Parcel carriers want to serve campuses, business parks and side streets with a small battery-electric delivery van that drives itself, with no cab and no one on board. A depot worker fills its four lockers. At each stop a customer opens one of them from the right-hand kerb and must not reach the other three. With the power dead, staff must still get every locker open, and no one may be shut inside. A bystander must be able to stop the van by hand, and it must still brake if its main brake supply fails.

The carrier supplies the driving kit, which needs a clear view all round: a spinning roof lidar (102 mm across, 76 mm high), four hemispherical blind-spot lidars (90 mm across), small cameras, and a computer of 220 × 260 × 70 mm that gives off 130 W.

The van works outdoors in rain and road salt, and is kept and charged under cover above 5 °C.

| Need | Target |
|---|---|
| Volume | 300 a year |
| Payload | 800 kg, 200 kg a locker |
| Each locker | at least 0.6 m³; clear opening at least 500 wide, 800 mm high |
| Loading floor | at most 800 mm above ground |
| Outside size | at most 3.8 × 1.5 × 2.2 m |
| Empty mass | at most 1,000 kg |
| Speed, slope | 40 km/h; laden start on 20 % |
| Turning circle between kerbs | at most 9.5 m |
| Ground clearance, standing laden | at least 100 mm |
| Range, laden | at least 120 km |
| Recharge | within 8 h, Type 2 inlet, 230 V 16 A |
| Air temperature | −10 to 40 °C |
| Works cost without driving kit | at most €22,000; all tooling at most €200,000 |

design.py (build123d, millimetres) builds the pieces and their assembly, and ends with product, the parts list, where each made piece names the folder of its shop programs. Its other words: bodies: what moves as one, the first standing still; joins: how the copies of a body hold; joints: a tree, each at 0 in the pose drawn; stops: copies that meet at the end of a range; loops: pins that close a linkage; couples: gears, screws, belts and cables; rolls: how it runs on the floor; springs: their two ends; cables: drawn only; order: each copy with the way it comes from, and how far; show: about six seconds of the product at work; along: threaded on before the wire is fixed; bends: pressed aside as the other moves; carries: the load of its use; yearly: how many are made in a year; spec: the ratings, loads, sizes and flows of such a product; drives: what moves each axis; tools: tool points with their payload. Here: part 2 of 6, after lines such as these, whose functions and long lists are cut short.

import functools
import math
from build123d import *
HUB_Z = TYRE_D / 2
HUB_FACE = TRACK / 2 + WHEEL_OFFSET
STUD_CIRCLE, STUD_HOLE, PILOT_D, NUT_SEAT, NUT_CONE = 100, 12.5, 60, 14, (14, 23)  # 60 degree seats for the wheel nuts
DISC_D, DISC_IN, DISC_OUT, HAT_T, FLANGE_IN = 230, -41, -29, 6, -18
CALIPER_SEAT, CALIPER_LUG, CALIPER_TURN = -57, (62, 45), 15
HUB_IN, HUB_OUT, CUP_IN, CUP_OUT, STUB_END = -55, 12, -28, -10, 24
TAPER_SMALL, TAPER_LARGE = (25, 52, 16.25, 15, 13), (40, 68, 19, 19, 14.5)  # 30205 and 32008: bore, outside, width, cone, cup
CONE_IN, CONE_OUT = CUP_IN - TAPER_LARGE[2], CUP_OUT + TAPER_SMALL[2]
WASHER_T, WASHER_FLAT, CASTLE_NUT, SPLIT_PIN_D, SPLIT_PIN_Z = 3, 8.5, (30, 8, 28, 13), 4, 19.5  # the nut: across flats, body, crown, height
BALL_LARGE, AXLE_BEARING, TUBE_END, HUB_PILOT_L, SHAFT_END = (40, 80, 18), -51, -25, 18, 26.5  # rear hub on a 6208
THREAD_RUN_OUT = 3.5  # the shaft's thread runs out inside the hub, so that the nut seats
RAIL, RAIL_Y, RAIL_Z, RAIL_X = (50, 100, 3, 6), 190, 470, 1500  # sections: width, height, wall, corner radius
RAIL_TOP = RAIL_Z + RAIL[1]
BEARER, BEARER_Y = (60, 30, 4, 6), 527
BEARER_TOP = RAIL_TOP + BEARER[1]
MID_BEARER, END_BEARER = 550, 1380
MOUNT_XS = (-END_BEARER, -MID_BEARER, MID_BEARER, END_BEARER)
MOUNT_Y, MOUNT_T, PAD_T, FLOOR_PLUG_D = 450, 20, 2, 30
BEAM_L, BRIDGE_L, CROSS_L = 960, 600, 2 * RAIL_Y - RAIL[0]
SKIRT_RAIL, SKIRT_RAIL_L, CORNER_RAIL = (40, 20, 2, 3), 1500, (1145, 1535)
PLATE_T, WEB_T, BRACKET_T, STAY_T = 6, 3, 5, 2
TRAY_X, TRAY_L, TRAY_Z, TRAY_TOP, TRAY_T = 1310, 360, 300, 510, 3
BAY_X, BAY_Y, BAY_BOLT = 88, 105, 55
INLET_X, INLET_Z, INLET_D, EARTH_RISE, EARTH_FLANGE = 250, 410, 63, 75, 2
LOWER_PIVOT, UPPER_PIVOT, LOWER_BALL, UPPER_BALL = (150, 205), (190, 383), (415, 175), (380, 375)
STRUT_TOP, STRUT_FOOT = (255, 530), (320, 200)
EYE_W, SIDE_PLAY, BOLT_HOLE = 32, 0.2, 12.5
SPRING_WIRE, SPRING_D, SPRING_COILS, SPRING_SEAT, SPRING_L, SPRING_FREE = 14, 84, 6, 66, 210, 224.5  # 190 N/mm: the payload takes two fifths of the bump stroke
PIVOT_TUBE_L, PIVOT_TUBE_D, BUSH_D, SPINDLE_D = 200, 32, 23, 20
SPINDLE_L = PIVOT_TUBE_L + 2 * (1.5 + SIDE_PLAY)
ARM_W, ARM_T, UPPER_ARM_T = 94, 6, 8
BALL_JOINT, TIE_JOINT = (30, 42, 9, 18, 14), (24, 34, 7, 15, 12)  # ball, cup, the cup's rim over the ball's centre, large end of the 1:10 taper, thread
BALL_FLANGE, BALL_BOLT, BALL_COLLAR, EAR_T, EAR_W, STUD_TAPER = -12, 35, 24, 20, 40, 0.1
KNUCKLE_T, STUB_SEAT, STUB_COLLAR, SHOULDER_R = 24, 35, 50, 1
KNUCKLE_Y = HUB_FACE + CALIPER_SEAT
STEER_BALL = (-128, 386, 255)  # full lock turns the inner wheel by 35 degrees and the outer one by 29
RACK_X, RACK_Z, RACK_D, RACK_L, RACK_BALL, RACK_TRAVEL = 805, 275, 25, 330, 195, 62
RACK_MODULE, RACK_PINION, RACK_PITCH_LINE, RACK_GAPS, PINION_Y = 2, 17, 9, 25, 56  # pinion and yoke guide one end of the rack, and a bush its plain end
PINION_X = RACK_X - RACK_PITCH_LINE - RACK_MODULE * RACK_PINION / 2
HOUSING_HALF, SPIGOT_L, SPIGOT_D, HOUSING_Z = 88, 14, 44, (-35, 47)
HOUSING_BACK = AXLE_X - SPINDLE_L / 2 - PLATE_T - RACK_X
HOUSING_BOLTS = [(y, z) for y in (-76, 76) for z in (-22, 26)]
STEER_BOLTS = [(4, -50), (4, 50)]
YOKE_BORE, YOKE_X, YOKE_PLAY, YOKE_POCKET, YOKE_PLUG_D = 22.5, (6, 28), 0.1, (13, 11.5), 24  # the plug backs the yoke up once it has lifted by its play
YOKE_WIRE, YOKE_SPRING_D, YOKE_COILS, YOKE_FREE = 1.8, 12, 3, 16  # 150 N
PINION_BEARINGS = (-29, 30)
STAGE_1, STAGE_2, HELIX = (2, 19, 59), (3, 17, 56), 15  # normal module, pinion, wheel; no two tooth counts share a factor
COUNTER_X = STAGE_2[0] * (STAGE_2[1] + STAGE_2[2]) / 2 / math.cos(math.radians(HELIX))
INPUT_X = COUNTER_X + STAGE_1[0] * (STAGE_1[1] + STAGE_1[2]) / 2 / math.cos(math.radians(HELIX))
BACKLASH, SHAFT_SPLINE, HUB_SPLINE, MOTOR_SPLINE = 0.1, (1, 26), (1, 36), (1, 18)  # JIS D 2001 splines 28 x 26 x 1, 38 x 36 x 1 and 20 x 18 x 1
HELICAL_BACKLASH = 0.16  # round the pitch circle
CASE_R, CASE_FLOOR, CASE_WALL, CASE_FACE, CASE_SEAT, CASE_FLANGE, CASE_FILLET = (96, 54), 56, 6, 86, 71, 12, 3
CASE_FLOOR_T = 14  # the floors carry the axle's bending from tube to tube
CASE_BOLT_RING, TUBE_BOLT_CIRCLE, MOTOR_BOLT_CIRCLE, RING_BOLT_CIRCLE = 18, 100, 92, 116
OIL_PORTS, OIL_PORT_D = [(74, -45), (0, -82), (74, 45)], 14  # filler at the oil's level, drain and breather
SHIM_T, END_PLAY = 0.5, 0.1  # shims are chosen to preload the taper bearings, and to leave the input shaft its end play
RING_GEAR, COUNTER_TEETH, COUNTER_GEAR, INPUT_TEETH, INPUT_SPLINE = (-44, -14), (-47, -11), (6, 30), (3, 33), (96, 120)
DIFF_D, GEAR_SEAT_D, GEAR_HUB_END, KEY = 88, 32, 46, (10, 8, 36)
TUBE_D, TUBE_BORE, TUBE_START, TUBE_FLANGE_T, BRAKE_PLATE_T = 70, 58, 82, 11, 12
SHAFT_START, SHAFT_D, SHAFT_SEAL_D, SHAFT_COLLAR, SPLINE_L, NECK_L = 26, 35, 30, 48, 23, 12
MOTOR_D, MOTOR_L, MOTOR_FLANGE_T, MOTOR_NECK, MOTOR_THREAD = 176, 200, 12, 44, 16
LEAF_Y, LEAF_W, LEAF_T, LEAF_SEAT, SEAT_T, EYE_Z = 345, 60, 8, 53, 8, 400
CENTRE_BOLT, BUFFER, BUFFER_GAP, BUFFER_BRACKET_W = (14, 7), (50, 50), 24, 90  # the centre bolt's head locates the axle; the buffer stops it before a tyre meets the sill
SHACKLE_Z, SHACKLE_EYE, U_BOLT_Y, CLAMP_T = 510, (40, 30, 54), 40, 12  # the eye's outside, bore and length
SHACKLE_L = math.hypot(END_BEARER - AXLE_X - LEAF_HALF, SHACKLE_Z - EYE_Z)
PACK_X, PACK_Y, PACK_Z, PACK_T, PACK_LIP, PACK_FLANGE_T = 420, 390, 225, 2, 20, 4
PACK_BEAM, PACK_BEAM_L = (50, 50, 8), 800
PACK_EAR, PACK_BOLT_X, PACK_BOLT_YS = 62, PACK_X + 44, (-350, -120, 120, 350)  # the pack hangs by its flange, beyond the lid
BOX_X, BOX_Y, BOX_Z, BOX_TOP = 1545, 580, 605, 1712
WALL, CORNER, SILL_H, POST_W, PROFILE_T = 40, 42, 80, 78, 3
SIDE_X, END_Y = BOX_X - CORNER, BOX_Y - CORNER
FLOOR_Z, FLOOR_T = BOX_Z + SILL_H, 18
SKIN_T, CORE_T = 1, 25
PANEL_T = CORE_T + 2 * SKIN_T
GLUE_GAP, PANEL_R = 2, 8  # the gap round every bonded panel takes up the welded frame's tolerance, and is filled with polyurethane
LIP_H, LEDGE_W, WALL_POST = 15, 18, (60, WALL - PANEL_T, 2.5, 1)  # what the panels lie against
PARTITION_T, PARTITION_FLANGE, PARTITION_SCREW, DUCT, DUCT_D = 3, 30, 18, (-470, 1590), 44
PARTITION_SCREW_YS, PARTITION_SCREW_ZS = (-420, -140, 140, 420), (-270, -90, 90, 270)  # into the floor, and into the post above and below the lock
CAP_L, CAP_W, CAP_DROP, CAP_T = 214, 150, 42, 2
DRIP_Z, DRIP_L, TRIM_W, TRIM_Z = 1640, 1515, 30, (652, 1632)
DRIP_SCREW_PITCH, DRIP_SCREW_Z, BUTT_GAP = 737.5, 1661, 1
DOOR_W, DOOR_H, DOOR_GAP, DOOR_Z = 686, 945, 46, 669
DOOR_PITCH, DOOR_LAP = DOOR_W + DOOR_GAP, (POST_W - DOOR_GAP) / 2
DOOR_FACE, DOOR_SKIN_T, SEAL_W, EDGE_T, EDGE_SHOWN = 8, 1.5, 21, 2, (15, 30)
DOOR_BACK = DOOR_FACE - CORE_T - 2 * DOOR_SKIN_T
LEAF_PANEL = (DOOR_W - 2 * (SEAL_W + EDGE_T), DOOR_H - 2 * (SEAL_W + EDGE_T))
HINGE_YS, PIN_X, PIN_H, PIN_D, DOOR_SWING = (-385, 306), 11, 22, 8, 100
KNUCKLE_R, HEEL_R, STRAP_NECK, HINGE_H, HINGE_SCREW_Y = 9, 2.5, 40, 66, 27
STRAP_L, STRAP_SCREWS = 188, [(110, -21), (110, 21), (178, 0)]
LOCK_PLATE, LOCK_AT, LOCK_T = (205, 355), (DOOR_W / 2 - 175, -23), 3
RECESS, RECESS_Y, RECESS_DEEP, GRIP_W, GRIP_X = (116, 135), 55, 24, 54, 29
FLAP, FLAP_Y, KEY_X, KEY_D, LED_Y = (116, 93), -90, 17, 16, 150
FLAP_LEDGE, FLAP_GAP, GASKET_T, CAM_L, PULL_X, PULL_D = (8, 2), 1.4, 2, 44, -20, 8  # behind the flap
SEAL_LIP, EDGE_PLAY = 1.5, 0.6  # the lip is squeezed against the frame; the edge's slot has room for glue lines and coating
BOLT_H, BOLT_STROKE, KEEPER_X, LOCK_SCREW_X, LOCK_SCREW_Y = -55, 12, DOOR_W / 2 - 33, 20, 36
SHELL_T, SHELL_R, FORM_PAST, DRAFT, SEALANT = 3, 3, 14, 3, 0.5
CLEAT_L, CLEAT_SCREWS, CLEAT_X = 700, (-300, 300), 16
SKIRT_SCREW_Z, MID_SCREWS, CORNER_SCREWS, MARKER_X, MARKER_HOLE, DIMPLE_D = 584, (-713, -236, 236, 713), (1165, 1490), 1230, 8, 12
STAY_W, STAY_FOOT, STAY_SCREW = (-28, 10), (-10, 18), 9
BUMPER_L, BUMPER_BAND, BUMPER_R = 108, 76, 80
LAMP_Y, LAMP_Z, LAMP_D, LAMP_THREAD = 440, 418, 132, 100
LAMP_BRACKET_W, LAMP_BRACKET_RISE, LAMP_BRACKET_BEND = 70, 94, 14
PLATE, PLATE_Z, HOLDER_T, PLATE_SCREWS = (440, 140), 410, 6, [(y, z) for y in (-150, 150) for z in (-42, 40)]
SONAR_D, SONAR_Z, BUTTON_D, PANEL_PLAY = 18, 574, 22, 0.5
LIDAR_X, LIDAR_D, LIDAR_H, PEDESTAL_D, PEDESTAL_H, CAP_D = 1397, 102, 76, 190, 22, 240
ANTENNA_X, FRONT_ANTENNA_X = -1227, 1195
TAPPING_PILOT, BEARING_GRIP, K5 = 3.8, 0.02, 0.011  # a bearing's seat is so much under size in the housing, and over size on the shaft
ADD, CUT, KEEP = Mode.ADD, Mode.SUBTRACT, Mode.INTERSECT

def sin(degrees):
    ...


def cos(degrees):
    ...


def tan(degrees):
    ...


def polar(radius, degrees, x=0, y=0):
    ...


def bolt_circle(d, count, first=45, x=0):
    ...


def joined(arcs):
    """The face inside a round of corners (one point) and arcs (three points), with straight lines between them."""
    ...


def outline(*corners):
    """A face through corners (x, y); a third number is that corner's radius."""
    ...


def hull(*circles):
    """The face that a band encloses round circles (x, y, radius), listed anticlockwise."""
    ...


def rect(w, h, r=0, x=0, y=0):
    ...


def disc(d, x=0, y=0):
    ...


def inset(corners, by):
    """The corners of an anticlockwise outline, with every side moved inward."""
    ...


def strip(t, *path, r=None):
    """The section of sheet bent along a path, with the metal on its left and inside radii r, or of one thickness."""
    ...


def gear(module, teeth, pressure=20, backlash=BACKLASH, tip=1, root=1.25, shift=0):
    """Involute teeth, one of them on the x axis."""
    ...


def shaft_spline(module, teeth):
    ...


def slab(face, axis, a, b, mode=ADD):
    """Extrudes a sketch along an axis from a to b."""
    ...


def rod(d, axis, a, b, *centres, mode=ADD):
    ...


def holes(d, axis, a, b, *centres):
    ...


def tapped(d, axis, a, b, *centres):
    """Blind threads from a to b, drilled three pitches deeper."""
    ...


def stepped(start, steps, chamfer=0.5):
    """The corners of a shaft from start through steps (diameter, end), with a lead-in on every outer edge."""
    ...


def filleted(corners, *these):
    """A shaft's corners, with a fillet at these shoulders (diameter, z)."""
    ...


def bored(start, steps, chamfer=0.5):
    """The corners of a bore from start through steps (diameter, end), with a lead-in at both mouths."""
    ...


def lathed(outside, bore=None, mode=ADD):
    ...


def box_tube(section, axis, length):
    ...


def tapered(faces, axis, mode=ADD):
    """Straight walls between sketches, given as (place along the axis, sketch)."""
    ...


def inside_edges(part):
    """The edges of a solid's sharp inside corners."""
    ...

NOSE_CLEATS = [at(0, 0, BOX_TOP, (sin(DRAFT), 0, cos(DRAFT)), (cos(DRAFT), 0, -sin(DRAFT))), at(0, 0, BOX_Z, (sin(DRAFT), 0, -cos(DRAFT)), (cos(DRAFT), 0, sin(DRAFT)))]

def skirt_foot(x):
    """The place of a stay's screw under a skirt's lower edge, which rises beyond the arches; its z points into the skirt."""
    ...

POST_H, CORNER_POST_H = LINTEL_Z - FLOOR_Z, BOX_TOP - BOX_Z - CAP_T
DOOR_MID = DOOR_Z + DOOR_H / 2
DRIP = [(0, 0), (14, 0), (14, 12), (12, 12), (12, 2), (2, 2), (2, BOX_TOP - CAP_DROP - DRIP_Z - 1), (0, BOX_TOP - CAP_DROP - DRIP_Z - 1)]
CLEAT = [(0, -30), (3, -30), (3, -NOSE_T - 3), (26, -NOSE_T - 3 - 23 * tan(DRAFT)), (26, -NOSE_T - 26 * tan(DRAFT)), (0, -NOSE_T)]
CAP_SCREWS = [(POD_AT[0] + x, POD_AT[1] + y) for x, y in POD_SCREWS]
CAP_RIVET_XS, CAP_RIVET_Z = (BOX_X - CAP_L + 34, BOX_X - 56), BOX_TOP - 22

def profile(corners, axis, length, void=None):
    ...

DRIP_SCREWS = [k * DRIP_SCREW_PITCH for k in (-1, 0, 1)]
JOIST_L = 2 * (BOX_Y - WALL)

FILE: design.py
def panel(shape, t, *bores):
    """A flat layer, centred on its thickness, with round holes (diameter, x, y)."""
    with BuildPart() as layer:
        slab(shape, "z", -t / 2, t / 2)
        for d, x, y in bores:
            holes(d, "z", -t, t, (x, y))
    return layer.part


def filling(opening):
    """The outline of a panel that is bonded into this opening."""
    return rect(opening[0] - 2 * GLUE_GAP, opening[1] - 2 * GLUE_GAP, PANEL_R)


def half_filling(opening):
    """One of the two boards that make up such a panel; they meet on x = 0."""
    x, y = opening[0] / 2 - GLUE_GAP, opening[1] / 2 - GLUE_GAP
    return outline((0, -y), (x, -y, PANEL_R), (x, y, PANEL_R), (0, y))


PLAN_OPENING, SIDE_OPENING, END_OPENING = (2 * (BOX_X - WALL), JOIST_L), (2 * SIDE_X, POST_H), (2 * END_Y, BOX_TOP - BOX_Z - 2 * SILL_H)
END_WALL_Z = (BOX_TOP + BOX_Z) / 2
END_DUCTS = [(DUCT_D, s * DUCT[0], DUCT[1] - END_WALL_Z) for s in (-1, 1)]
ROOF_PORTS = [(24, LIDAR_X, 0), (16, ANTENNA_X, 0)]


def make_floor():
    return panel(half_filling(PLAN_OPENING), FLOOR_T, *[(FLOOR_PLUG_D, x, s * MOUNT_Y) for x in MOUNT_XS[2:] for s in (-1, 1)])  # two boards, open over the body bolts


def make_roof_skin():
    return panel(filling(PLAN_OPENING), SKIN_T, *ROOF_PORTS)


def make_roof_core():
    return panel(half_filling(PLAN_OPENING), CORE_T, *[(d, abs(x), y) for d, x, y in ROOF_PORTS])  # two boards


def make_wall_skin():
    return panel(filling(SIDE_OPENING), SKIN_T)


def make_wall_core():
    return panel(half_filling(SIDE_OPENING), CORE_T)  # two boards


def make_end_wall_skin():
    return panel(filling(END_OPENING), SKIN_T, *END_DUCTS)


def make_end_wall_core():
    return panel(filling(END_OPENING), CORE_T, *END_DUCTS)


def make_bead(opening, depth, roof=False):
    """The cured adhesive between a panel and its frame."""
    with BuildPart() as bead:
        slab(rect(*opening) - filling(opening), "z", -depth / 2, depth / 2)
        if opening == PLAN_OPENING:  # the corner posts stand a little into it
            with GridLocations(2 * BOX_X - CORNER, 2 * BOX_Y - CORNER, 2, 2):
                Box(CORNER, CORNER, depth, mode=CUT)
        if roof:  # its bed on the end rails' ledges
            with Locations((0, 0, -(depth + PROFILE_T) / 2)), GridLocations(opening[0] - LEDGE_W, 0, 2, 1):
                Box(LEDGE_W, opening[1] - 2 * LEDGE_W, PROFILE_T)
    return bead.part


PARTITION_BEND, PARTITION_REACH = 2 * PARTITION_T, JOIST_L / 2 - LEDGE_W - GLUE_GAP
PARTITION_TOP, LOCK_Z, LOCK_ROOM = BOX_TOP - PANEL_T - GLUE_GAP, DOOR_MID + LOCK_AT[1], 2 * LOCK_SCREW_Y + 28


def make_partition():
    """A pan from floor to roof, screwed to floor and door post, and bonded to wall post and roof."""
    t, right, left, back = PARTITION_T, -JOIST_L / 2, JOIST_L / 2 - GLUE_GAP, -PARTITION_T / 2
    with BuildPart() as partition:
        slab(strip(t, (PARTITION_FLANGE, left), (back, left), (back, right), (PARTITION_FLANGE, right)), "z", FLOOR_Z + PARTITION_BEND, PARTITION_TOP - PARTITION_BEND)
        slab(strip(t, (PARTITION_FLANGE, PARTITION_TOP), (back, PARTITION_TOP), (back, FLOOR_Z), (PARTITION_FLANGE, FLOOR_Z)), "y", -PARTITION_REACH, PARTITION_REACH)
        slab(rect(2 * (PARTITION_BEND + t), LOCK_ROOM, 0, right, LOCK_Z), "x", back, PARTITION_FLANGE, CUT)  # the flange makes way for the locks
        slab(rect(PARTITION_BEND + t, LOCK_ROOM - 2 * t, 0, right + PARTITION_BEND - 1, LOCK_Z), "x", back, -back)  # and a tongue stands between them
        holes(DUCT_D, "x", back, -back, *[(s * DUCT[0], DUCT[1]) for s in (-1, 1)])
        holes(5.5, "y", right, right + t, *[(PARTITION_SCREW, LOCK_Z + z) for z in PARTITION_SCREW_ZS])
        holes(5.5, "z", FLOOR_Z, FLOOR_Z + t, *[(PARTITION_SCREW, y) for y in PARTITION_SCREW_YS])
    return partition.part


def make_partition_bead():
    wall, reach, roof, low = JOIST_L / 2, PARTITION_REACH, PARTITION_TOP + GLUE_GAP, FLOOR_Z + PARTITION_BEND
    ledge = [(wall, roof - PROFILE_T), (wall - LEDGE_W, roof - PROFILE_T), (wall - LEDGE_W, roof)]
    with BuildPart() as bead:
        slab(outline((wall, low), *ledge, (-reach, roof), (-reach, PARTITION_TOP), (reach, PARTITION_TOP), (reach, PARTITION_TOP - PARTITION_BEND), (wall - GLUE_GAP, PARTITION_TOP - PARTITION_BEND), (wall - GLUE_GAP, low)),
             "x", PARTITION_BEND - PARTITION_T / 2, PARTITION_FLANGE)
    return bead.part


def make_drip_rail():
    with BuildPart() as rail:
        profile(DRIP, "x", DRIP_L - BUTT_GAP)
        holes(5.5, "y", 0, 2, *[(x, DRIP_SCREW_Z - DRIP_Z) for x in DRIP_SCREWS])
    return rail.part


def make_corner_trim():
    with BuildPart() as trim:
        slab(rect(TRIM_W, 2, 0, 0, 1), "z", *TRIM_Z)
    return trim.part


def make_top_trim():
    with BuildPart() as trim:
        slab(rect(2, 8, 0, 1, -4), "x", -2 * DOOR_PITCH, 2 * DOOR_PITCH)
    return trim.part


def corner_cap(hand):
    with BuildPart() as cap:
        slab(strip(CAP_T, (-CAP_W, 0), (0, 0), (0, -CAP_DROP)), "x", -hand * CAP_L, 0)
        holes(5.5, "z", 0, CAP_T, *[(hand * (x - BOX_X), y - BOX_Y) for x, y in CAP_SCREWS])
        holes(5.5, "y", 0, 5, *[(hand * (x - BOX_X), CAP_RIVET_Z - BOX_TOP) for x in CAP_RIVET_XS])
    return cap.part


def make_corner_cap_a():
    return corner_cap(1)


def make_corner_cap_b():
    return corner_cap(-1)


def make_cleat():
    with BuildPart() as cleat:
        profile(CLEAT, "y", CLEAT_L)
        with Locations(*[Pos(0, 0, -BOX_TOP) * NOSE_CLEATS[0] * Pos(CLEAT_X, y) for y in CLEAT_SCREWS]):
            Cylinder(TAPPING_PILOT / 2, 20, mode=CUT)
    return cleat.part


# ======== Doors: flat layers are drawn with the hinges toward -x, and turned over for the other hand ========

PIN_AT = DOOR_W / 2 + PIN_X
STRAP_HOLES = [(x - PIN_AT, y + hinge) for x, y in STRAP_SCREWS for hinge in HINGE_YS]
KEEPER_SCREWS, KEEPER_BACKING, SLEEVE_D = [(-22, -18), (-22, 18)], (40, 100), 12
KEEPER_HOLES = [(KEEPER_X + x, LOCK_AT[1] + y) for x, y in KEEPER_SCREWS]


def door_layer(t, pocket):
    with BuildPart() as layer:
        slab(rect(*LEAF_PANEL), "z", -t / 2, t / 2)
        holes(SLEEVE_D + 0.2 if t == CORE_T else 6.6, "z", -t, t, *STRAP_HOLES)
        if pocket:
            slab(rect(150, 310, 10, LOCK_AT[0], LOCK_AT[1] + 8), "z", -t, t, CUT)
        else:
            holes(8, "z", -t, t, (LOCK_AT[0], LOCK_AT[1] + LED_Y))
            holes(PULL_D + PANEL_PLAY, "z", -t, t, (LOCK_AT[0] + PULL_X, LOCK_AT[1] + FLAP_Y))
            holes(5.5, "z", -t, t, *KEEPER_HOLES)
        if t == CORE_T:
            slab(rect(KEEPER_BACKING[0] + 1, KEEPER_BACKING[1] + 1, 6, KEEPER_HOLES[0][0], LOCK_AT[1]), "z", -t, t, CUT)
    return layer.part


def make_door_skin():
    return door_layer(DOOR_SKIN_T, True)


def make_door_core():
    return door_layer(CORE_T, True)


def make_door_liner():
    return door_layer(DOOR_SKIN_T, False)


EDGE_BACK = DOOR_BACK - EDGE_PLAY
EDGE = [(EDGE_SHOWN[0], DOOR_FACE), (SEAL_W, DOOR_FACE), (SEAL_W, EDGE_BACK - EDGE_T), (EDGE_SHOWN[1], EDGE_BACK - EDGE_T), (EDGE_SHOWN[1], EDGE_BACK), (SEAL_W + EDGE_T, EDGE_BACK),
        (SEAL_W + EDGE_T, DOOR_FACE), (EDGE_SHOWN[1], DOOR_FACE), (EDGE_SHOWN[1], DOOR_FACE + EDGE_T), (EDGE_SHOWN[0], DOOR_FACE + EDGE_T)]
SEAL_BACK = [(SEAL_W, 0), (SEAL_W, DOOR_FACE), (2, DOOR_FACE), (0, DOOR_FACE - 2)]
SEAL, SEAL_VOID = [(0, -SEAL_LIP), (3, -SEAL_LIP), (8, 0), *SEAL_BACK], inset([(0, 1.5), (SEAL_W, 1.5), *SEAL_BACK[1:]], 2)


def mitred(corners, length, void=None):
    """One side of the door's border: along x, with y inward from the border's outside."""
    with BuildPart() as side:
        profile(corners, "x", length, void)
        slab(outline((-length / 2 - 5, -5), (length / 2 + 5, -5), (length / 2 - 50, 50), (50 - length / 2, 50)), "z", -50, 50, KEEP)
    return side.part


def make_door_stile():
    return mitred(EDGE, DOOR_H)


def make_door_rail():
    return mitred(EDGE, DOOR_W)


def make_side_seal():
    return mitred(SEAL, DOOR_H, SEAL_VOID)


def make_cross_seal():
    return mitred(SEAL, DOOR_W, SEAL_VOID)


def make_edge_bead():
    w, h = DOOR_W - 2 * EDGE_SHOWN[1], DOOR_H - 2 * EDGE_SHOWN[1]
    with BuildPart() as bead:  # seals the edge profile to the skin
        slab(rect(w, h) - rect(w - 2 * EDGE_T, h - 2 * EDGE_T), "z", 0, EDGE_T)
    return bead.part


def make_door_corner():
    a, b = EDGE_SHOWN[0] - 1, EDGE_SHOWN[1] + 1
    with BuildPart() as corner:
        slab(outline((a, a, 2), (b + 14, a), (b - 2, b - 7), (b + 6, b + 6, 1), (b - 7, b - 2), (a, b + 14)), "z", 0, 2)
    return corner.part


STRAP_UNDER, STRAP_TOP = DOOR_FACE - PIN_H, -KNUCKLE_R
STRAP_PAD = PIN_X + EDGE_SHOWN[1] + 3


def hinge_strap_casting():
    """x runs from the pin toward the door's middle."""
    blade = hull((STRAP_PAD + 10, -14, 10), (110, -14, 15), (STRAP_L - 20, 0, 20), (110, 14, 15), (STRAP_PAD + 10, 14, 10))
    with BuildPart() as strap:
        slab(blade, "z", STRAP_UNDER, STRAP_TOP)
        slab(outline((-KNUCKLE_R, STRAP_TOP, KNUCKLE_R), (STRAP_PAD + 22, STRAP_TOP), (STRAP_PAD + 8, -3), (KNUCKLE_R + 6, -3, 4), (KNUCKLE_R - 2, KNUCKLE_R, 7), (-KNUCKLE_R, KNUCKLE_R, HEEL_R)), "y", -STRAP_NECK / 2, STRAP_NECK / 2)  # the heel is the stop
        with BuildPart() as spine:
            revolve(Pos(0, 0, STRAP_TOP - 3) * joined([[(KNUCKLE_R, 0)], [(171, 0), (161, 11), (146, 15)], [(KNUCKLE_R, 15)]]), Axis((0, 0, STRAP_TOP - 3), (1, 0, 0)))
            slab(rect(500, 100), "z", STRAP_TOP, 20, KEEP)
    return strap.part


def make_hinge_strap():
    with BuildPart() as strap:
        add(hinge_strap_casting())
        holes(10, "y", -30, 30)
        holes(6.6, "z", -20, 10, *STRAP_SCREWS)
    return strap.part


HINGE_HALF, HINGE_SLOT, HINGE_THREAD = PIN_X - 0.5, STRAP_NECK + 2 * (1 + SIDE_PLAY), 11
HINGE_STOP = (KNUCKLE_R - HEEL_R) * (cos(DOOR_SWING) - sin(DOOR_SWING)) - HEEL_R


def hinge_foot_casting():
    with BuildPart() as foot:
        slab(outline((-HINGE_HALF, -PIN_H), (HINGE_HALF, -PIN_H), (HINGE_HALF, HINGE_HALF, 10), (-HINGE_HALF, HINGE_HALF, 10)), "y", -HINGE_H / 2, HINGE_H / 2)
        slab(rect(40, HINGE_SLOT), "z", HINGE_STOP, 20, CUT)
    return foot.part


def make_hinge_foot():
    with BuildPart() as foot:
        add(hinge_foot_casting())
        holes(PIN_D, "y", -40, 40)
        tapped(6, "z", -PIN_H, HINGE_THREAD - PIN_H, (0, -HINGE_SCREW_Y), (0, HINGE_SCREW_Y))
    return foot.part


def make_hinge_backing():
    with BuildPart() as backing:
        slab(hull(*[(x, y, 11) for x, y in (STRAP_SCREWS[0], STRAP_SCREWS[2], STRAP_SCREWS[1])]), "z", -6, 0)
        holes(6, "z", -6, 0, *STRAP_SCREWS)
    return backing.part


def lock_recess(by):
    """The hand's recess, grown by a wall."""
    w, h = RECESS[0] + 2 * by, RECESS[1] + 2.6 * by
    return [(z, rect(w - 2 * (LOCK_T - z) * tan(DRAFT), h - 2 * (LOCK_T - z) * 1.25, 2 + by, 0, RECESS_Y)) for z in (LOCK_T - RECESS_DEEP - by, LOCK_T * (not by))]


LEDGE_UNDER = FLAP_GAP + FLAP_LEDGE[1]


def flap_outline(by):
    return rect(FLAP[0] + 2 * by, FLAP[1] + 2 * by, max(3 + by, 2), 0, FLAP_Y)


def make_flap_gasket():
    with BuildPart() as gasket:
        slab(flap_outline(-2) - flap_outline(-FLAP_LEDGE[0]), "z", 0, GASKET_T)
    return gasket.part


def make_lock_plate():
    with BuildPart() as plate:
        tapered([(0, rect(*LOCK_PLATE, 14)), (1.5, rect(LOCK_PLATE[0] - 0.1, LOCK_PLATE[1] - 0.1, 13.95)), (LOCK_T, rect(LOCK_PLATE[0] - 4, LOCK_PLATE[1] - 4, 12))], "z")
        tapered(lock_recess(2.5), "z")
        tapered(lock_recess(0), "z", CUT)
        tapered([(z, flap_outline(2 + (z + LEDGE_UNDER) * tan(DRAFT))) for z in (-LEDGE_UNDER, 0)], "z")  # ledge for the flap's gasket and cam
        tapered([(z, flap_outline((z - LOCK_T) * tan(DRAFT))) for z in (-FLAP_GAP, LOCK_T)], "z", CUT)
        slab(flap_outline(-FLAP_LEDGE[0]), "z", -LEDGE_UNDER, 0, CUT)
        holes(5, "z", 0, LOCK_T, (0, LED_Y))
    return plate.part


GRIP_BOW = [(-66, 0), (-38, 8), (38, 8), (66, 0)]
GRIP_POSTS = [(0, -28), (0, 28)]


def make_grip():
    floor = LOCK_T - RECESS_DEEP
    with BuildPart() as grip:
        tapered([(-1, rect(GRIP_W, 2 * GRIP_BOW[-1][0], 7)), (15, rect(GRIP_W - 1, 2 * GRIP_BOW[-1][0] - 1, 6.5))], "z")
        slab(outline(*[(y, z + 2.5) for y, z in GRIP_BOW], *[(y, z + 6) for y, z in GRIP_BOW[::-1]]), "x", -40, 40, KEEP)
        for x, y in GRIP_POSTS:
            tapered([(floor, rect(GRIP_W - 15, 2.4, 1, x, y)), (GRIP_BOW[1][1] + 3, rect(GRIP_W - 14, 3.4, 1.4, x, y))], "z")
    return grip.part


def make_key_flap():
    with BuildPart() as flap:
        slab(rect(FLAP[0] - 3, FLAP[1] - 3, 2), "z", 0, LOCK_T)
        holes(KEY_D + PANEL_PLAY, "z", 0, LOCK_T, (KEY_X, 0))
    return flap.part


def make_keeper():
    reach = BOLT_H - DOOR_BACK - 16
    with BuildPart() as keeper:
        slab(strip(3, (0, reach), (0, 0), (-34, 0)), "y", -28, 28)
        holes(5.5, "z", -3, 0, *KEEPER_SCREWS)
        slab(rect(18, 13, 3, 0, BOLT_H - DOOR_BACK + 1.4), "x", -3, 0, CUT)  # its far edge bears on the bolt; the slot lets the door sag
    return keeper.part


def make_keeper_backing():
    with BuildPart() as backing:  # inside the door
        slab(rect(*KEEPER_BACKING, 6, KEEPER_SCREWS[0][0]), "z", 0, 5)
        holes(5, "z", 0, 5, *KEEPER_SCREWS)
    return backing.part


# ======== Ladder frame ========

def tube(section, axis, length):
    with BuildPart() as piece:
        box_tube(section, axis, length)
    return piece.part


def make_rail():
    return tube(RAIL, "x", 2 * RAIL_X)


def make_bumper_beam():
    return tube(RAIL, "y", BEAM_L)


def make_cross_member():
    return tube(RAIL, "y", CROSS_L)


def make_bearer():
    return tube(BEARER, "y", 2 * BEARER_Y)


def make_damper_bridge():
    return tube(BEARER, "y", BRIDGE_L)


def make_skirt_rail():
    with BuildPart() as rail:
        box_tube(SKIRT_RAIL, "x", SKIRT_RAIL_L)
        holes(TAPPING_PILOT, "y", SKIRT_RAIL[0] / 2 - SKIRT_RAIL[2], SKIRT_RAIL[0], *[(x, 0) for x in MID_SCREWS])
    return rail.part


CORNER_RAIL_X, CORNER_RAIL_L = sum(CORNER_RAIL) / 2, CORNER_RAIL[1] - CORNER_RAIL[0]


def make_corner_rail():
    with BuildPart() as rail:
        box_tube(SKIRT_RAIL, "x", CORNER_RAIL_L)
        holes(TAPPING_PILOT, "y", SKIRT_RAIL[0] / 2 - SKIRT_RAIL[2], SKIRT_RAIL[0], *[(x - CORNER_RAIL_X, 0) for x in CORNER_SCREWS])
        holes(8, "y", -30, 30, (MARKER_X - CORNER_RAIL_X, 0))
    return rail.part


def make_body_mount():
    with BuildPart() as mount:
        slab(rect(44, 70, 5), "z", 0, MOUNT_T)
        holes(12, "z", 0, MOUNT_T)
    return mount.part


PACK_BEAM_X = PACK_X + PACK_EAR + 10


def make_battery_beam():
    w, h, wall = PACK_BEAM
    with BuildPart() as beam:
        profile([(0, 0), (-w, 0), (-w, -wall), (-wall, -wall), (-wall, -h), (0, -h)], "y", PACK_BEAM_L)
        holes(11, "z", -wall, 0, *[(PACK_BOLT_X - PACK_BEAM_X, y) for y in PACK_BOLT_YS])
    return beam.part


def make_bulkhead():
    edge = RAIL_Y + RAIL[0] / 2
    half = [(LOWER_PIVOT[0] + 30, 172, 28), (LOWER_PIVOT[0] + 30, 235, 20), (160, 262, 20), (160, 315, 20), (edge, 362, 20), (edge, RAIL_Z), (edge - RAIL[0], RAIL_Z), (edge - RAIL[0] - 30, 425, 30)]
    with BuildPart() as bulkhead:
        slab(outline(*half, *[(-y, *rest) for y, *rest in half[::-1]]), "x", -PLATE_T / 2, PLATE_T / 2)
        slab(rect(220, 60, 28, 0, 365), "x", -5, 5, CUT)
        holes(BOLT_HOLE, "x", -5, 5, *[(s * y, z) for y, z in (LOWER_PIVOT, UPPER_PIVOT) for s in (-1, 1)])
        holes(9, "x", -5, 5, *[(y, RACK_Z + z) for y, z in HOUSING_BOLTS])
        holes(YOKE_PLUG_D + 2, "x", -5, 5, (PINION_Y, RACK_Z))  # the key's way to the yoke's plug
    return bulkhead.part


def make_bulkhead_web():
    """Ties the two bulkheads to each other and to a rail, against braking and kerbs."""
    inner = RAIL_Y - RAIL[0] / 2
    with BuildPart() as web:
        slab(strip(WEB_T, (LOWER_PIVOT[0] - 50, 180), (inner, RAIL_Z), (inner, RAIL_Z + RAIL[1] / 2)), "x", -SPINDLE_L / 2, SPINDLE_L / 2)
    return web.part


def skirt_stay(x):
    """Hangs from a bearer and holds a skirt's lower edge."""
    back, hand = (skirt_foot(x) * Pos(0, 0, SHELL_T)).inverse(), 1 if x > 0 else -1
    up = (back * Pos(0, 0, RAIL_TOP)).position - back.position
    path = [(hand * STAY_FOOT[0], 0), (hand * STAY_FOOT[1], 0), (hand * STAY_FOOT[1] + up.X, up.Z)]
    with BuildPart() as stay:
        slab(strip(STAY_T, *path[::hand]), "y", *STAY_W)
        with Locations(back * Pos(x, 0, RAIL_TOP + 200)):
            Box(400, 400, 400, mode=CUT)
        holes(TAPPING_PILOT, "z", 0, STAY_T)
    return stay.part


def make_middle_stay():
    return skirt_stay(MID_BEARER)


def make_corner_stay_a():
    return skirt_stay(END_BEARER)


def make_corner_stay_b():
    return skirt_stay(-END_BEARER)


def lug(shape, *centres, d=BOLT_HOLE):
    """A plate across y, with bolt holes."""
    with BuildPart() as plate:
        slab(shape, "y", -PLATE_T / 2, PLATE_T / 2)
        holes(d, "y", -5, 5, *centres)
    return plate.part


def hanger(drop, top, r, d=BOLT_HOLE):
    return lug(outline((-top, drop), (-r, -r, r - 4), (r, -r, r - 4), (top, drop)), (0, 0), d=d)


def make_damper_ear():
    return hanger(RAIL_TOP - STRUT_TOP[1], 23, 19)


def make_spring_hanger():
    half = BEARER[0] / 2
    return lug(outline((-half - 22, BEARER_TOP - EYE_Z - 4, 4), (-half - 22, RAIL_TOP - EYE_Z - 30, 30), (-22, -22, 18), (22, -22, 18), (half + 22, RAIL_TOP - EYE_Z - 30, 30), (half + 22, BEARER_TOP - EYE_Z - 4, 4),
                       (half, BEARER_TOP - EYE_Z - 4), (half, RAIL_TOP - EYE_Z), (-half, RAIL_TOP - EYE_Z), (-half, BEARER_TOP - EYE_Z - 4)), (0, 0))


def make_shackle_hanger():
    return hanger(RAIL_TOP - SHACKLE_Z, 24, 32, SHACKLE_EYE[0] + 0.3)


EYE_TUBE = stepped(-SHACKLE_EYE[2] / 2, [(SHACKLE_EYE[0], SHACKLE_EYE[2] / 2)]), bored(-SHACKLE_EYE[2] / 2, [(SHACKLE_EYE[1], SHACKLE_EYE[2] / 2)])


def make_shackle_eye():
    with BuildPart() as piece:
        lathed(*EYE_TUBE)
    return piece.part


def make_shackle():
    return lug(hull((0, 0, 20), (0, SHACKLE_L, 20)), (0, 0), (0, SHACKLE_L))


CLAMP_Z = HUB_Z + LEAF_SEAT + 3 * LEAF_T
BUFFER_Z = CLAMP_Z + CLAMP_T + BUFFER_GAP + BUFFER[1]


def make_buffer_bracket():
    """Stands out from a rail's side and arches over the cables; its origin is the middle of the buffer's seat."""
    half, rail, low, high = BUFFER_BRACKET_W / 2, RAIL_Y + RAIL[0] / 2 - LEAF_Y, RAIL_Z + RAIL[3] - BUFFER_Z, RAIL_TOP - 20 - BUFFER_Z
    with BuildPart() as bracket:
        slab(strip(BRACKET_T, (-half, high), (-half, 0), (half, 0), (half, high), r=8), "y", rail, 32)
        slab(outline((-36, 0), (32, 0), (32, 40, 10), (rail + 40, high, 20), (rail, high), (rail, low), (rail + 50, low, 20), (-36, 20)), "x", -half, half, KEEP)
        holes(11, "z", 0, BRACKET_T)
    return bracket.part


BAYS = [(sx * BAY_X, sy * BAY_Y) for sx in (-1, 1) for sy in (-1, 1)]


def make_equipment_tray():
    half, top = RAIL_Y + RAIL[0] / 2 + TRAY_T, TRAY_TOP - TRAY_Z
    with BuildPart() as tray:
        slab(strip(TRAY_T, (-half, top), (-half, -TRAY_T), (half, -TRAY_T), (half, top)), "x", -TRAY_L / 2, TRAY_L / 2)
        slab(rect(TRAY_L - 90, 105, 30, 0, 95), "y", -300, 300, CUT)
        holes(6.6, "z", -TRAY_T, 0, *[(x, y + s * BAY_BOLT) for x, y in BAYS for s in (-1, 1)])
    return tray.part


def make_bumper_bracket():
    with BuildPart() as bracket:
        slab(strip(BRACKET_T, (0, PLATE_Z - 62 - RAIL_Z), (0, 0), (-150, 0)), "y", -175, 175)
        holes(5, "x", -BRACKET_T, 0, *[(y, PLATE_Z + z - RAIL_Z) for y, z in PLATE_SCREWS])
    return bracket.part


def make_lamp_bracket():
    """Stands out from the bumper beam; the lamp's collar and nut clamp the bumper's end to it. Its origin is the middle of the lamp's seat."""
    half, top, beam = LAMP_BRACKET_W / 2, LAMP_BRACKET_RISE, RAIL_X + RAIL[0] - (BOX_X + BUMPER_L - SHELL_T)
    neck, r = top - PLATE_T - LAMP_BRACKET_BEND, LAMP_D / 2
    with BuildPart() as bracket:
        slab(strip(PLATE_T, (0, 0), (0, top), (beam, top), r=LAMP_BRACKET_BEND), "y", -half, half)
        slab(joined([[polar(r, 150), (0, -r), polar(r, 30)], [(half, neck)], [(-half, neck)]]), "x", -PLATE_T, 0)
        holes(LAMP_THREAD + PANEL_PLAY, "x", -PLATE_T, 0)
    return bracket.part


def make_inlet_bracket():
    with BuildPart() as bracket:
        slab(rect(120, 240, 10, 0, 62), "y", 0, 3)
        holes(INLET_D + PANEL_PLAY, "y", 0, 3)
    return bracket.part


# ======== Front suspension and steering: y points outward ========

def local(point, origin):
    return point[0] - origin[0], point[1] - origin[1]


ARM_BALL, ARM_EYE, UPPER_REACH = local(LOWER_BALL, LOWER_PIVOT), local(STRUT_FOOT, LOWER_PIVOT), UPPER_BALL[0] - UPPER_PIVOT[0]
ARM_WEB = ARM_BALL[1] + BALL_FLANGE


def make_lower_wishbone():
    end, tip = ARM_BALL[0] + 25, ARM_BALL[0] + BALL_BOLT + 13
    with BuildPart() as arm:
        slab(strip(ARM_T, (-ARM_W / 2, 40), (-ARM_W / 2, ARM_WEB), (ARM_W / 2, ARM_WEB), (ARM_W / 2, 40), r=10), "y", -30, end)
        slab(outline((-30, ARM_WEB), (end, ARM_WEB), (end, ARM_WEB + 28), (end - 50, ARM_WEB + 28, 30), (ARM_EYE[0] + 10, 20, 30), (-30, 32, 28)), "x", -60, 60, KEEP)
        slab(outline((-30, end), (30, end), (14, tip, 10), (-14, tip, 10)), "z", ARM_WEB, ARM_WEB + ARM_T)
        holes(PIVOT_TUBE_D + 0.3, "x", -60, 60)
        holes(BOLT_HOLE, "x", -60, 60, ARM_EYE)
        holes(BALL_JOINT[1] + 0.5, "z", -60, 0, (0, ARM_BALL[0]))
        holes(10.5, "z", -60, 0, *[(0, ARM_BALL[0] + s * BALL_BOLT) for s in (-1, 1)])
    return arm.part


def make_upper_wishbone():
    root = PIVOT_TUBE_D / 2
    half = [(56, root), (88, root), (88, 100, 50), (48, UPPER_REACH + 32, 24)]
    with BuildPart() as arm:
        slab(outline(*half, *[(-x, *rest) for x, *rest in half[::-1]], (-56, 150, 50), (56, 150, 50)), "z", -UPPER_ARM_T / 2, UPPER_ARM_T / 2)
        holes(BALL_JOINT[1] + 0.5, "z", -5, 5, (0, UPPER_REACH))
        holes(10.5, "z", -5, 5, *[(s * BALL_BOLT, UPPER_REACH) for s in (-1, 1)])
    return arm.part


PIVOT_BORE = bored(-PIVOT_TUBE_L / 2, [(BUSH_D, 24 - PIVOT_TUBE_L / 2), (BUSH_D - 1, PIVOT_TUBE_L / 2 - 24), (BUSH_D, PIVOT_TUBE_L / 2)])
SPINDLE, SPINDLE_THREAD = stepped(-SPINDLE_L / 2, [(SPINDLE_D, SPINDLE_L / 2)], 1), 24
RACK_BAR, RACK_THREAD = stepped(-RACK_L / 2, [(RACK_D, RACK_L / 2)], 1), 20


def make_pivot_tube():
    with BuildPart() as piece:
        lathed(stepped(-PIVOT_TUBE_L / 2, [(PIVOT_TUBE_D, PIVOT_TUBE_L / 2)]), PIVOT_BORE)
    return piece.part


def make_pivot_spindle():
    with BuildPart() as spindle:
        lathed(SPINDLE)
        for s in (-1, 1):
            tapped(12, "z", s * SPINDLE_L / 2, s * (SPINDLE_L / 2 - SPINDLE_THREAD), (0, 0))
    return spindle.part


def make_coil_spring():
    with BuildPart() as spring:
        rod(SPRING_D, "z", 0, SPRING_L)
        holes(SPRING_D - 2 * SPRING_WIRE, "z", 0, SPRING_L)
    return spring.part


CALIPER_BOLTS = [polar(math.hypot(*CALIPER_LUG), CALIPER_TURN + s * math.degrees(math.atan2(CALIPER_LUG[1], CALIPER_LUG[0]))) for s in (-1, 1)]
KNUCKLE_EARS = [(0, LOWER_BALL[0] - KNUCKLE_Y, LOWER_BALL[1] + BALL_COLLAR - HUB_Z), (0, UPPER_BALL[0] - KNUCKLE_Y, UPPER_BALL[1] - BALL_COLLAR - EAR_T - HUB_Z),
                (STEER_BALL[0], STEER_BALL[1] - KNUCKLE_Y, STEER_BALL[2] + BALL_COLLAR - HUB_Z)]
EAR_TAPERS = [(BALL_JOINT[3], 1), (BALL_JOINT[3], -1), (TIE_JOINT[3], 1)]  # large end, and the way that the stud points
ARM_ROOT = (-46, -20)

def knuckle_casting():
    """The left knuckle, from the middle of its outer face."""
    low, high, arm = KNUCKLE_EARS[0][2], KNUCKLE_EARS[1][2] + EAR_T, KNUCKLE_EARS[2]
    half = EAR_W / 2
    with BuildPart() as casting:
        slab(hull((-half, low + 4, 4), (half, low + 4, 4), *[(*p, 13) for p in CALIPER_BOLTS], (half, high - 4, 4), (-half, high - 4, 4), (-44, arm[2] + EAR_T / 2, 16)), "y", -KNUCKLE_T, 0)
        for x, y, z in KNUCKLE_EARS[:2]:
            slab(outline((-half, y - half, half - 0.1), (half, y - half, half - 0.1), (half, -KNUCKLE_T), (-half, -KNUCKLE_T)), "z", z, z + EAR_T)
        fillet(inside_edges(casting.part).filter_by(Axis.X), 3)
        slab(hull((*ARM_ROOT, 19), (*arm[:2], 17)), "z", arm[2], arm[2] + EAR_T)
    return casting.part


def make_left_knuckle():
    with BuildPart() as knuckle:
        add(knuckle_casting())
        holes(STUB_SEAT, "y", -KNUCKLE_T, 0)
        holes(STUB_SEAT + 2 * SHOULDER_R + 1, "y", -SHOULDER_R, 0)  # room for the stub's fillet
        holes(10.5, "y", -KNUCKLE_T, 0, *CALIPER_BOLTS)
        for (x, y, z), (large, way) in zip(KNUCKLE_EARS, EAR_TAPERS):  # the ball studs wedge in these tapers
            with Locations((x, y, z + EAR_T / 2)):
                Cone(*[large / 2, (large - STUD_TAPER * EAR_T) / 2][::way], EAR_T, mode=CUT)
    return knuckle.part


def make_right_knuckle():
    with BuildPart() as knuckle:
        add(make_left_knuckle())
        mirror(about=Plane.XZ, mode=Mode.REPLACE)
    return knuckle.part


STUB_BACK = CALIPER_SEAT - KNUCKLE_T  # a nut draws the collar against the knuckle
STUB = filleted([*stepped(STUB_BACK - 19, [(24, STUB_BACK - 2.5), (21.6, STUB_BACK + 1), (STUB_SEAT - 0.03, CALIPER_SEAT), (STUB_COLLAR, CONE_IN), (TAPER_LARGE[0] - 0.02, CUP_IN + 1)])[:-2],
                 (TAPER_LARGE[0] / 2 - 0.01, CUP_IN + 1), *stepped(CUP_OUT, [(TAPER_SMALL[0] - 0.02, CONE_OUT - 1), (20, STUB_END)])[1:]], (TAPER_LARGE[0] - 0.02, CONE_IN), (STUB_SEAT - 0.03, CALIPER_SEAT))


def make_stub_axle():
    with BuildPart() as stub:
        lathed(STUB)
        slab(rect(10, 30, 0, WASHER_FLAT + 5), "z", CONE_OUT - 0.5, STUB_END, CUT)  # keeps the washer from turning
        holes(SPLIT_PIN_D, "y", -15, 15, (0, SPLIT_PIN_Z))
    return stub.part


STUDS = bolt_circle(STUD_CIRCLE, 4)
HUB_FLANGE = [(130, -HAT_T), (PILOT_D - 0.1, HUB_OUT)]
FRONT_HUB = stepped(HUB_IN, [(80, FLANGE_IN), *HUB_FLANGE]), bored(HUB_IN, [(TAPER_LARGE[1] - BEARING_GRIP, CUP_IN), (58, FLANGE_IN), (45, CUP_OUT), (TAPER_SMALL[1] - BEARING_GRIP, HUB_OUT)])
HUB_NOSE = AXLE_BEARING + BALL_LARGE[2]
HUB_PILOT = HUB_NOSE + HUB_PILOT_L  # the hub sits on the shaft's journal, so that the spline carries only torque
REAR_HUB = stepped(HUB_NOSE, [(50, TUBE_END + 2), (70, FLANGE_IN), *HUB_FLANGE]), bored(HUB_NOSE, [(BALL_LARGE[0], HUB_PILOT), (HUB_SPLINE[0] * HUB_SPLINE[1], HUB_OUT)])


def make_front_hub():
    with BuildPart() as hub:
        lathed(*FRONT_HUB)
        holes(STUD_HOLE, "z", FLANGE_IN, 0, *STUDS)
    return hub.part


HOUSING_END, PINION_OFF = HOUSING_HALF + SPIGOT_L, PINION_X - RACK_X
RACK_TOOTH, RACK_FLAT = math.pi * RACK_MODULE, 160


def make_rack():
    """Along z, with the teeth toward -x."""
    tip, root = -RACK_PITCH_LINE - RACK_MODULE, 1.25 * RACK_MODULE - RACK_PITCH_LINE
    with BuildPart() as rack:
        lathed(RACK_BAR)
        for k in range(RACK_GAPS):
            z = PINION_Y + (k - RACK_GAPS // 2) * RACK_TOOTH
            flank = [(x, RACK_TOOTH / 4 + BACKLASH / 2 - (x + RACK_PITCH_LINE) * tan(20)) for x in (tip - 0.5, root)]
            slab(outline(*[(x, z - w) for x, w in flank], *[(x, z + w) for x, w in flank[::-1]]), "y", -15, 15, CUT)
        slab(rect(10, RACK_FLAT, 0, tip - 5, PINION_Y), "y", -15, 15, CUT)
        for s in (-1, 1):
            tapped(12, "z", s * RACK_L / 2, s * (RACK_L / 2 - RACK_THREAD), (0, 0))
    return rack.part


PINION_TEETH, PINION_KEY = (-13, 13), (6, 6, 22)
PINION_KEY_Z = HOUSING_Z[1] + 20
PINION = stepped(PINION_BEARINGS[0], [(15 + K5, PINION_BEARINGS[0] + 11), (20, PINION_TEETH[0]), (RACK_MODULE * (RACK_PINION + 2), PINION_TEETH[1]), (25, PINION_BEARINGS[1]),
                                      (20 + K5, PINION_BEARINGS[1] + 12), (17.98, HOUSING_Z[1] + 36)], 0.4)


def cut_teeth(teeth, a, b, d):
    """Leaves only these teeth of a blank of diameter d, from a to b."""
    slab(disc(d + 2) - teeth, "z", a, b, CUT)


def keyseat(key, d, z):
    slab(hull((0, z - (key[2] - key[0]) / 2, key[0] / 2), (0, z + (key[2] - key[0]) / 2, key[0] / 2)), "x", d / 2 - 0.6 * key[1], d, CUT)


def make_steering_pinion():
    with BuildPart() as pinion:
        lathed(PINION)
        cut_teeth(gear(RACK_MODULE, RACK_PINION, tip=1.05), *PINION_TEETH, 38)
        keyseat(PINION_KEY, 18, PINION_KEY_Z)
    return pinion.part


HOUSING_PLAN = [(HOUSING_BACK, -HOUSING_HALF), (HOUSING_BACK, HOUSING_HALF), (-52, HOUSING_HALF, 20), (-90, PINION_Y + 16, 10), (-90, PINION_Y - 10, 10), (-26, PINION_Y - 56, 10), (-26, -HOUSING_HALF)]
STEER_MOTOR_BOLTS = [(PINION_OFF - y, PINION_Y + x) for x, y in STEER_BOLTS]  # the motor lies toward the rear
PINION_BORE = [(42 - BEARING_GRIP, PINION_BEARINGS[1]), (39, PINION_BEARINGS[0] + 11), (35 - BEARING_GRIP, PINION_BEARINGS[0]), (24, PINION_BEARINGS[0] - 1.5)]
RACK_WAY, RACK_BUSH, HOUSING_THREADS = 26, (28, 15), (22, 17, 12)


def make_rack_housing():
    with BuildPart() as housing:
        slab(outline(*HOUSING_PLAN), "z", *HOUSING_Z)
        rod(SPIGOT_D, "y", -HOUSING_END, HOUSING_END)
        holes(RACK_WAY, "y", -HOUSING_END, HOUSING_END)
        holes(RACK_BUSH[0], "y", -HOUSING_END, RACK_BUSH[1] - HOUSING_END)
        for d, z in PINION_BORE:
            holes(d, "z", z, HOUSING_Z[1], (PINION_OFF, PINION_Y))
        holes(YOKE_BORE, "x", 0, HOUSING_BACK, (PINION_Y, 0))
        holes(YOKE_PLUG_D, "x", HOUSING_BACK - HOUSING_THREADS[2], HOUSING_BACK, (PINION_Y, 0))
        tapped(10, "z", HOUSING_Z[1], HOUSING_Z[1] - HOUSING_THREADS[0], *STEER_MOTOR_BOLTS)
        tapped(8, "x", HOUSING_BACK, HOUSING_BACK - HOUSING_THREADS[1], *HOUSING_BOLTS)
    return housing.part


YOKE_TOP = YOKE_X[1] - YOKE_PLAY
YOKE, YOKE_FLOOR = [(YOKE_BORE / 2 - 0.04, YOKE_X[0]), *stepped(YOKE_X[0], [(YOKE_BORE - 0.08, YOKE_TOP)], 0.3)[2:]], YOKE_X[1] - YOKE_POCKET[1]


def make_rack_yoke():
    """Along z from the rack's axis, which lies along y. Its spring presses the rack into mesh."""
    with BuildPart() as yoke:
        lathed(YOKE)
        holes(YOKE_POCKET[0], "z", YOKE_FLOOR, YOKE_TOP)
        holes(RACK_D + 0.04, "y", -YOKE_BORE, YOKE_BORE)
    return yoke.part


def make_yoke_spring():
    with BuildPart() as spring:
        rod(YOKE_SPRING_D, "z", 0, YOKE_POCKET[1])
        holes(YOKE_SPRING_D - 2 * YOKE_WIRE, "z", 0, YOKE_POCKET[1])
    return spring.part


# ======== Rear drive axle: z runs along the axle, x forward ========

def case_outline(by):
    return hull((0, 0, CASE_R[0] + by), (INPUT_X, 0, CASE_R[1] + by))


def case_rim(angle, front):
    return polar(CASE_R[front] + CASE_BOLT_RING, angle, front * INPUT_X)


CASE_TANGENT = math.degrees(math.acos((CASE_R[0] - CASE_R[1]) / INPUT_X))
CASE_BOLTS = [case_rim(s * a, front) for s in (-1, 1) for a, front in ((152, 0), (96, 0), (35, 1))] + [tuple((p + q) / 2 for p, q in zip(case_rim(s * CASE_TANGENT, 0), case_rim(s * CASE_TANGENT, 1))) for s in (-1, 1)]
CASE_DOWELS = [case_rim(180, 0), case_rim(0, 1)]
TUBE_BOLTS, MOTOR_BOLTS, RING_BOLTS = bolt_circle(TUBE_BOLT_CIRCLE, 4), bolt_circle(MOTOR_BOLT_CIRCLE, 4, 45, INPUT_X), bolt_circle(RING_BOLT_CIRCLE, 6, 0)
CASE_SEATS = [(TAPER_LARGE[1] - BEARING_GRIP, 0), (TAPER_SMALL[1] - BEARING_GRIP, COUNTER_X), (52, INPUT_X)]  # the input shaft's bearings slide in theirs
BLIND_BOSS, PILOT_FLOOR, SEAL_SEAT, MOTOR_PILOT, MOTOR_WAY = CASE_SEAT + 9, TUBE_START - 0.5, 52, 60, 40


def case_bosses(motor):
    own = [(116, (INPUT_X, 0), CASE_FACE)] if motor else [(70, (INPUT_X, 0), BLIND_BOSS), *[(28, port, CASE_FACE) for port in OIL_PORTS]]
    return [(126, (0, 0), CASE_FACE), (70, (COUNTER_X, 0), BLIND_BOSS), *own]


def case_hollow(bottom):
    """The room for the gears, from below the joint up to its floor."""
    with BuildPart() as hollow:
        tapered([(z, case_outline(-z * tan(DRAFT))) for z in (bottom, CASE_FLOOR)], "z")
        fillet(hollow.faces().sort_by(Axis.Z)[-1].edges(), CASE_FILLET)
    return hollow.part


def case_pattern(motor, stock):
    """The outside of a half case, with stock on its joint and its pads."""
    lean, back = tan(DRAFT), CASE_FLOOR + CASE_FLOOR_T
    with BuildPart() as pattern:
        tapered([(z, case_outline(CASE_BOLT_RING + 10 - z * lean)) for z in (-stock, CASE_FLANGE)], "z")
        tapered([(z, case_outline(CASE_WALL - z * lean)) for z in (CASE_FLANGE, back)], "z")
        flange = pattern.faces().filter_by(Plane.XY).sort_by(Axis.Z)[1]
        fillet(flange.inner_wires()[0].edges(), CASE_FILLET)
        with BuildPart():
            for d, centre, top in case_bosses(motor):
                tapered([(z, disc(d - 2 * (z - back) * lean, *centre)) for z in (CASE_FLANGE - 1, top + stock * (top == CASE_FACE))], "z")
        fillet(inside_edges(pattern.part), 2)
    return pattern.part


def gear_case(motor):
    """The halves meet on a film of flange sealant."""
    with BuildPart() as case:
        add(case_pattern(motor, 0))
        add(case_hollow(-1), mode=CUT)
        for d, x in CASE_SEATS:
            holes(d, "z", CASE_FLOOR, CASE_SEAT, (x, 0))
            holes(round(d) - 10, "z", CASE_FLOOR, CASE_SEAT + 2, (x, 0))
        holes(SEAL_SEAT, "z", CASE_FLOOR, CASE_FACE)
        holes(TUBE_D, "z", PILOT_FLOOR, CASE_FACE)
        holes(12, "z", CASE_FLOOR, CASE_FACE, *TUBE_BOLTS)  # tapped through; the bolts go in with sealant
        holes(8 if motor else 9, "z", 0, CASE_FLANGE, *CASE_BOLTS)
        holes(6 if motor else 6.02, "z", 0, CASE_FLANGE, *CASE_DOWELS)
        if motor:
            holes(MOTOR_WAY, "z", CASE_FLOOR, CASE_FACE, (INPUT_X, 0))
            holes(MOTOR_PILOT, "z", PILOT_FLOOR, CASE_FACE, (INPUT_X, 0))
            tapped(8, "z", CASE_FACE, CASE_FACE - MOTOR_THREAD, *MOTOR_BOLTS)
        else:
            holes(OIL_PORT_D, "z", CASE_FLOOR, CASE_FACE, *OIL_PORTS)
    return case.part


def make_motor_side_case():
    return gear_case(True)


def make_cover_side_case():
    return gear_case(False)


def tip_d(module, teeth):
    return round(module * (teeth / cos(HELIX) + 2), 1)


def spline_d(module, teeth):
    return module * (teeth + 1.8)


def cut_helical(module, teeth, span, hand):
    """Cuts helical teeth, right-handed for hand 1; one tooth lies on the x axis at the span's start."""
    transverse, (a, b) = module / cos(HELIX), span
    section = gear(transverse, teeth, math.degrees(math.atan(tan(20) / cos(HELIX))), HELICAL_BACKLASH, tip=1.05 * cos(HELIX), root=1.25 * cos(HELIX))
    twist = hand * math.degrees((b - a) * tan(HELIX) / (transverse * teeth / 2))
    add(Solid.extrude_linear_with_rotation(Pos(0, 0, a) * (disc(tip_d(module, teeth) + 2) - section).face(), (0, 0, a), (0, 0, b - a), twist), mode=CUT)


COUNTER_SHOULDER, INPUT_SHOULDER = CASE_SEAT - TAPER_SMALL[2] - SHIM_T, CASE_FLOOR - SHIM_T - END_PLAY
RING_BLANK = stepped(RING_GEAR[0], [(tip_d(STAGE_2[0], STAGE_2[2]), RING_GEAR[1])], 0.8), bored(RING_GEAR[0], [(DIFF_D, RING_GEAR[1])])
GEAR_BLANK = stepped(COUNTER_GEAR[0], [(tip_d(STAGE_1[0], STAGE_1[2]), COUNTER_GEAR[1]), (54, GEAR_HUB_END)]), bored(COUNTER_GEAR[0], [(GEAR_SEAT_D, GEAR_HUB_END)])
COUNTERSHAFT = stepped(1 - CASE_SEAT, [(25 + K5, -COUNTER_SHOULDER), (31, COUNTER_TEETH[0]), (tip_d(*STAGE_2[:2]), COUNTER_TEETH[1]), (40, COUNTER_GEAR[0]), (GEAR_SEAT_D + 0.03, GEAR_HUB_END + 1),
                                       (31, COUNTER_SHOULDER), (25 + K5, CASE_SEAT - 1)], 0.4)
INPUT_SHAFT = stepped(1 - CASE_SEAT, [(25 + K5, -INPUT_SHOULDER), (31, INPUT_TEETH[0]), (tip_d(*STAGE_1[:2]), INPUT_TEETH[1]), (31, CASE_FLOOR), (25 + K5, CASE_SEAT + 1), (24, INPUT_SPLINE[0] - NECK_L),
                                      (17, INPUT_SPLINE[0]), (spline_d(*MOTOR_SPLINE), INPUT_SPLINE[1])], 0.4)
KEY_Z = (COUNTER_GEAR[0] + GEAR_HUB_END) / 2
RING_TEETH, GEAR_TEETH = (COUNTER_TEETH[0], RING_GEAR[1]), (INPUT_TEETH[0], COUNTER_GEAR[1])  # each wheel's helix starts where its pinion's does
KEYWAY_TO = GEAR_SEAT_D / 2 + 3.4


def make_ring_gear():
    with BuildPart() as ring:
        lathed(*RING_BLANK)
        cut_helical(STAGE_2[0], STAGE_2[2], RING_TEETH, -1)
        holes(10.5, "z", *RING_GEAR, *RING_BOLTS)
    return ring.part


def make_counter_gear():
    with BuildPart() as wheel:
        lathed(*GEAR_BLANK)
        cut_helical(STAGE_1[0], STAGE_1[2], GEAR_TEETH, 1)  # the countershaft's two gears have one hand, so their thrusts oppose
        slab(rect(KEYWAY_TO, KEY[0], 0, KEYWAY_TO / 2), "z", COUNTER_GEAR[0], GEAR_HUB_END, CUT)
    return wheel.part


def make_countershaft():
    with BuildPart() as shaft:
        lathed(COUNTERSHAFT)
        cut_helical(*STAGE_2[:2], COUNTER_TEETH, 1)
        keyseat(KEY, GEAR_SEAT_D, KEY_Z)
    return shaft.part


def make_input_shaft():
    with BuildPart() as shaft:
        lathed(INPUT_SHAFT)
        cut_helical(*STAGE_1[:2], INPUT_TEETH, -1)
        cut_teeth(shaft_spline(*MOTOR_SPLINE), *INPUT_SPLINE, spline_d(*MOTOR_SPLINE))
    return shaft.part


SHAFT_SPLINES = [(SHAFT_SPLINE, (SHAFT_START, SHAFT_START + SPLINE_L)), (HUB_SPLINE, (HUB_FACE + HUB_PILOT + NECK_L, HUB_FACE + HUB_OUT - THREAD_RUN_OUT))]
JOURNAL, JOURNAL_Z, HUB_NECK = BALL_LARGE[0] + K5, HUB_FACE + AXLE_BEARING, 35
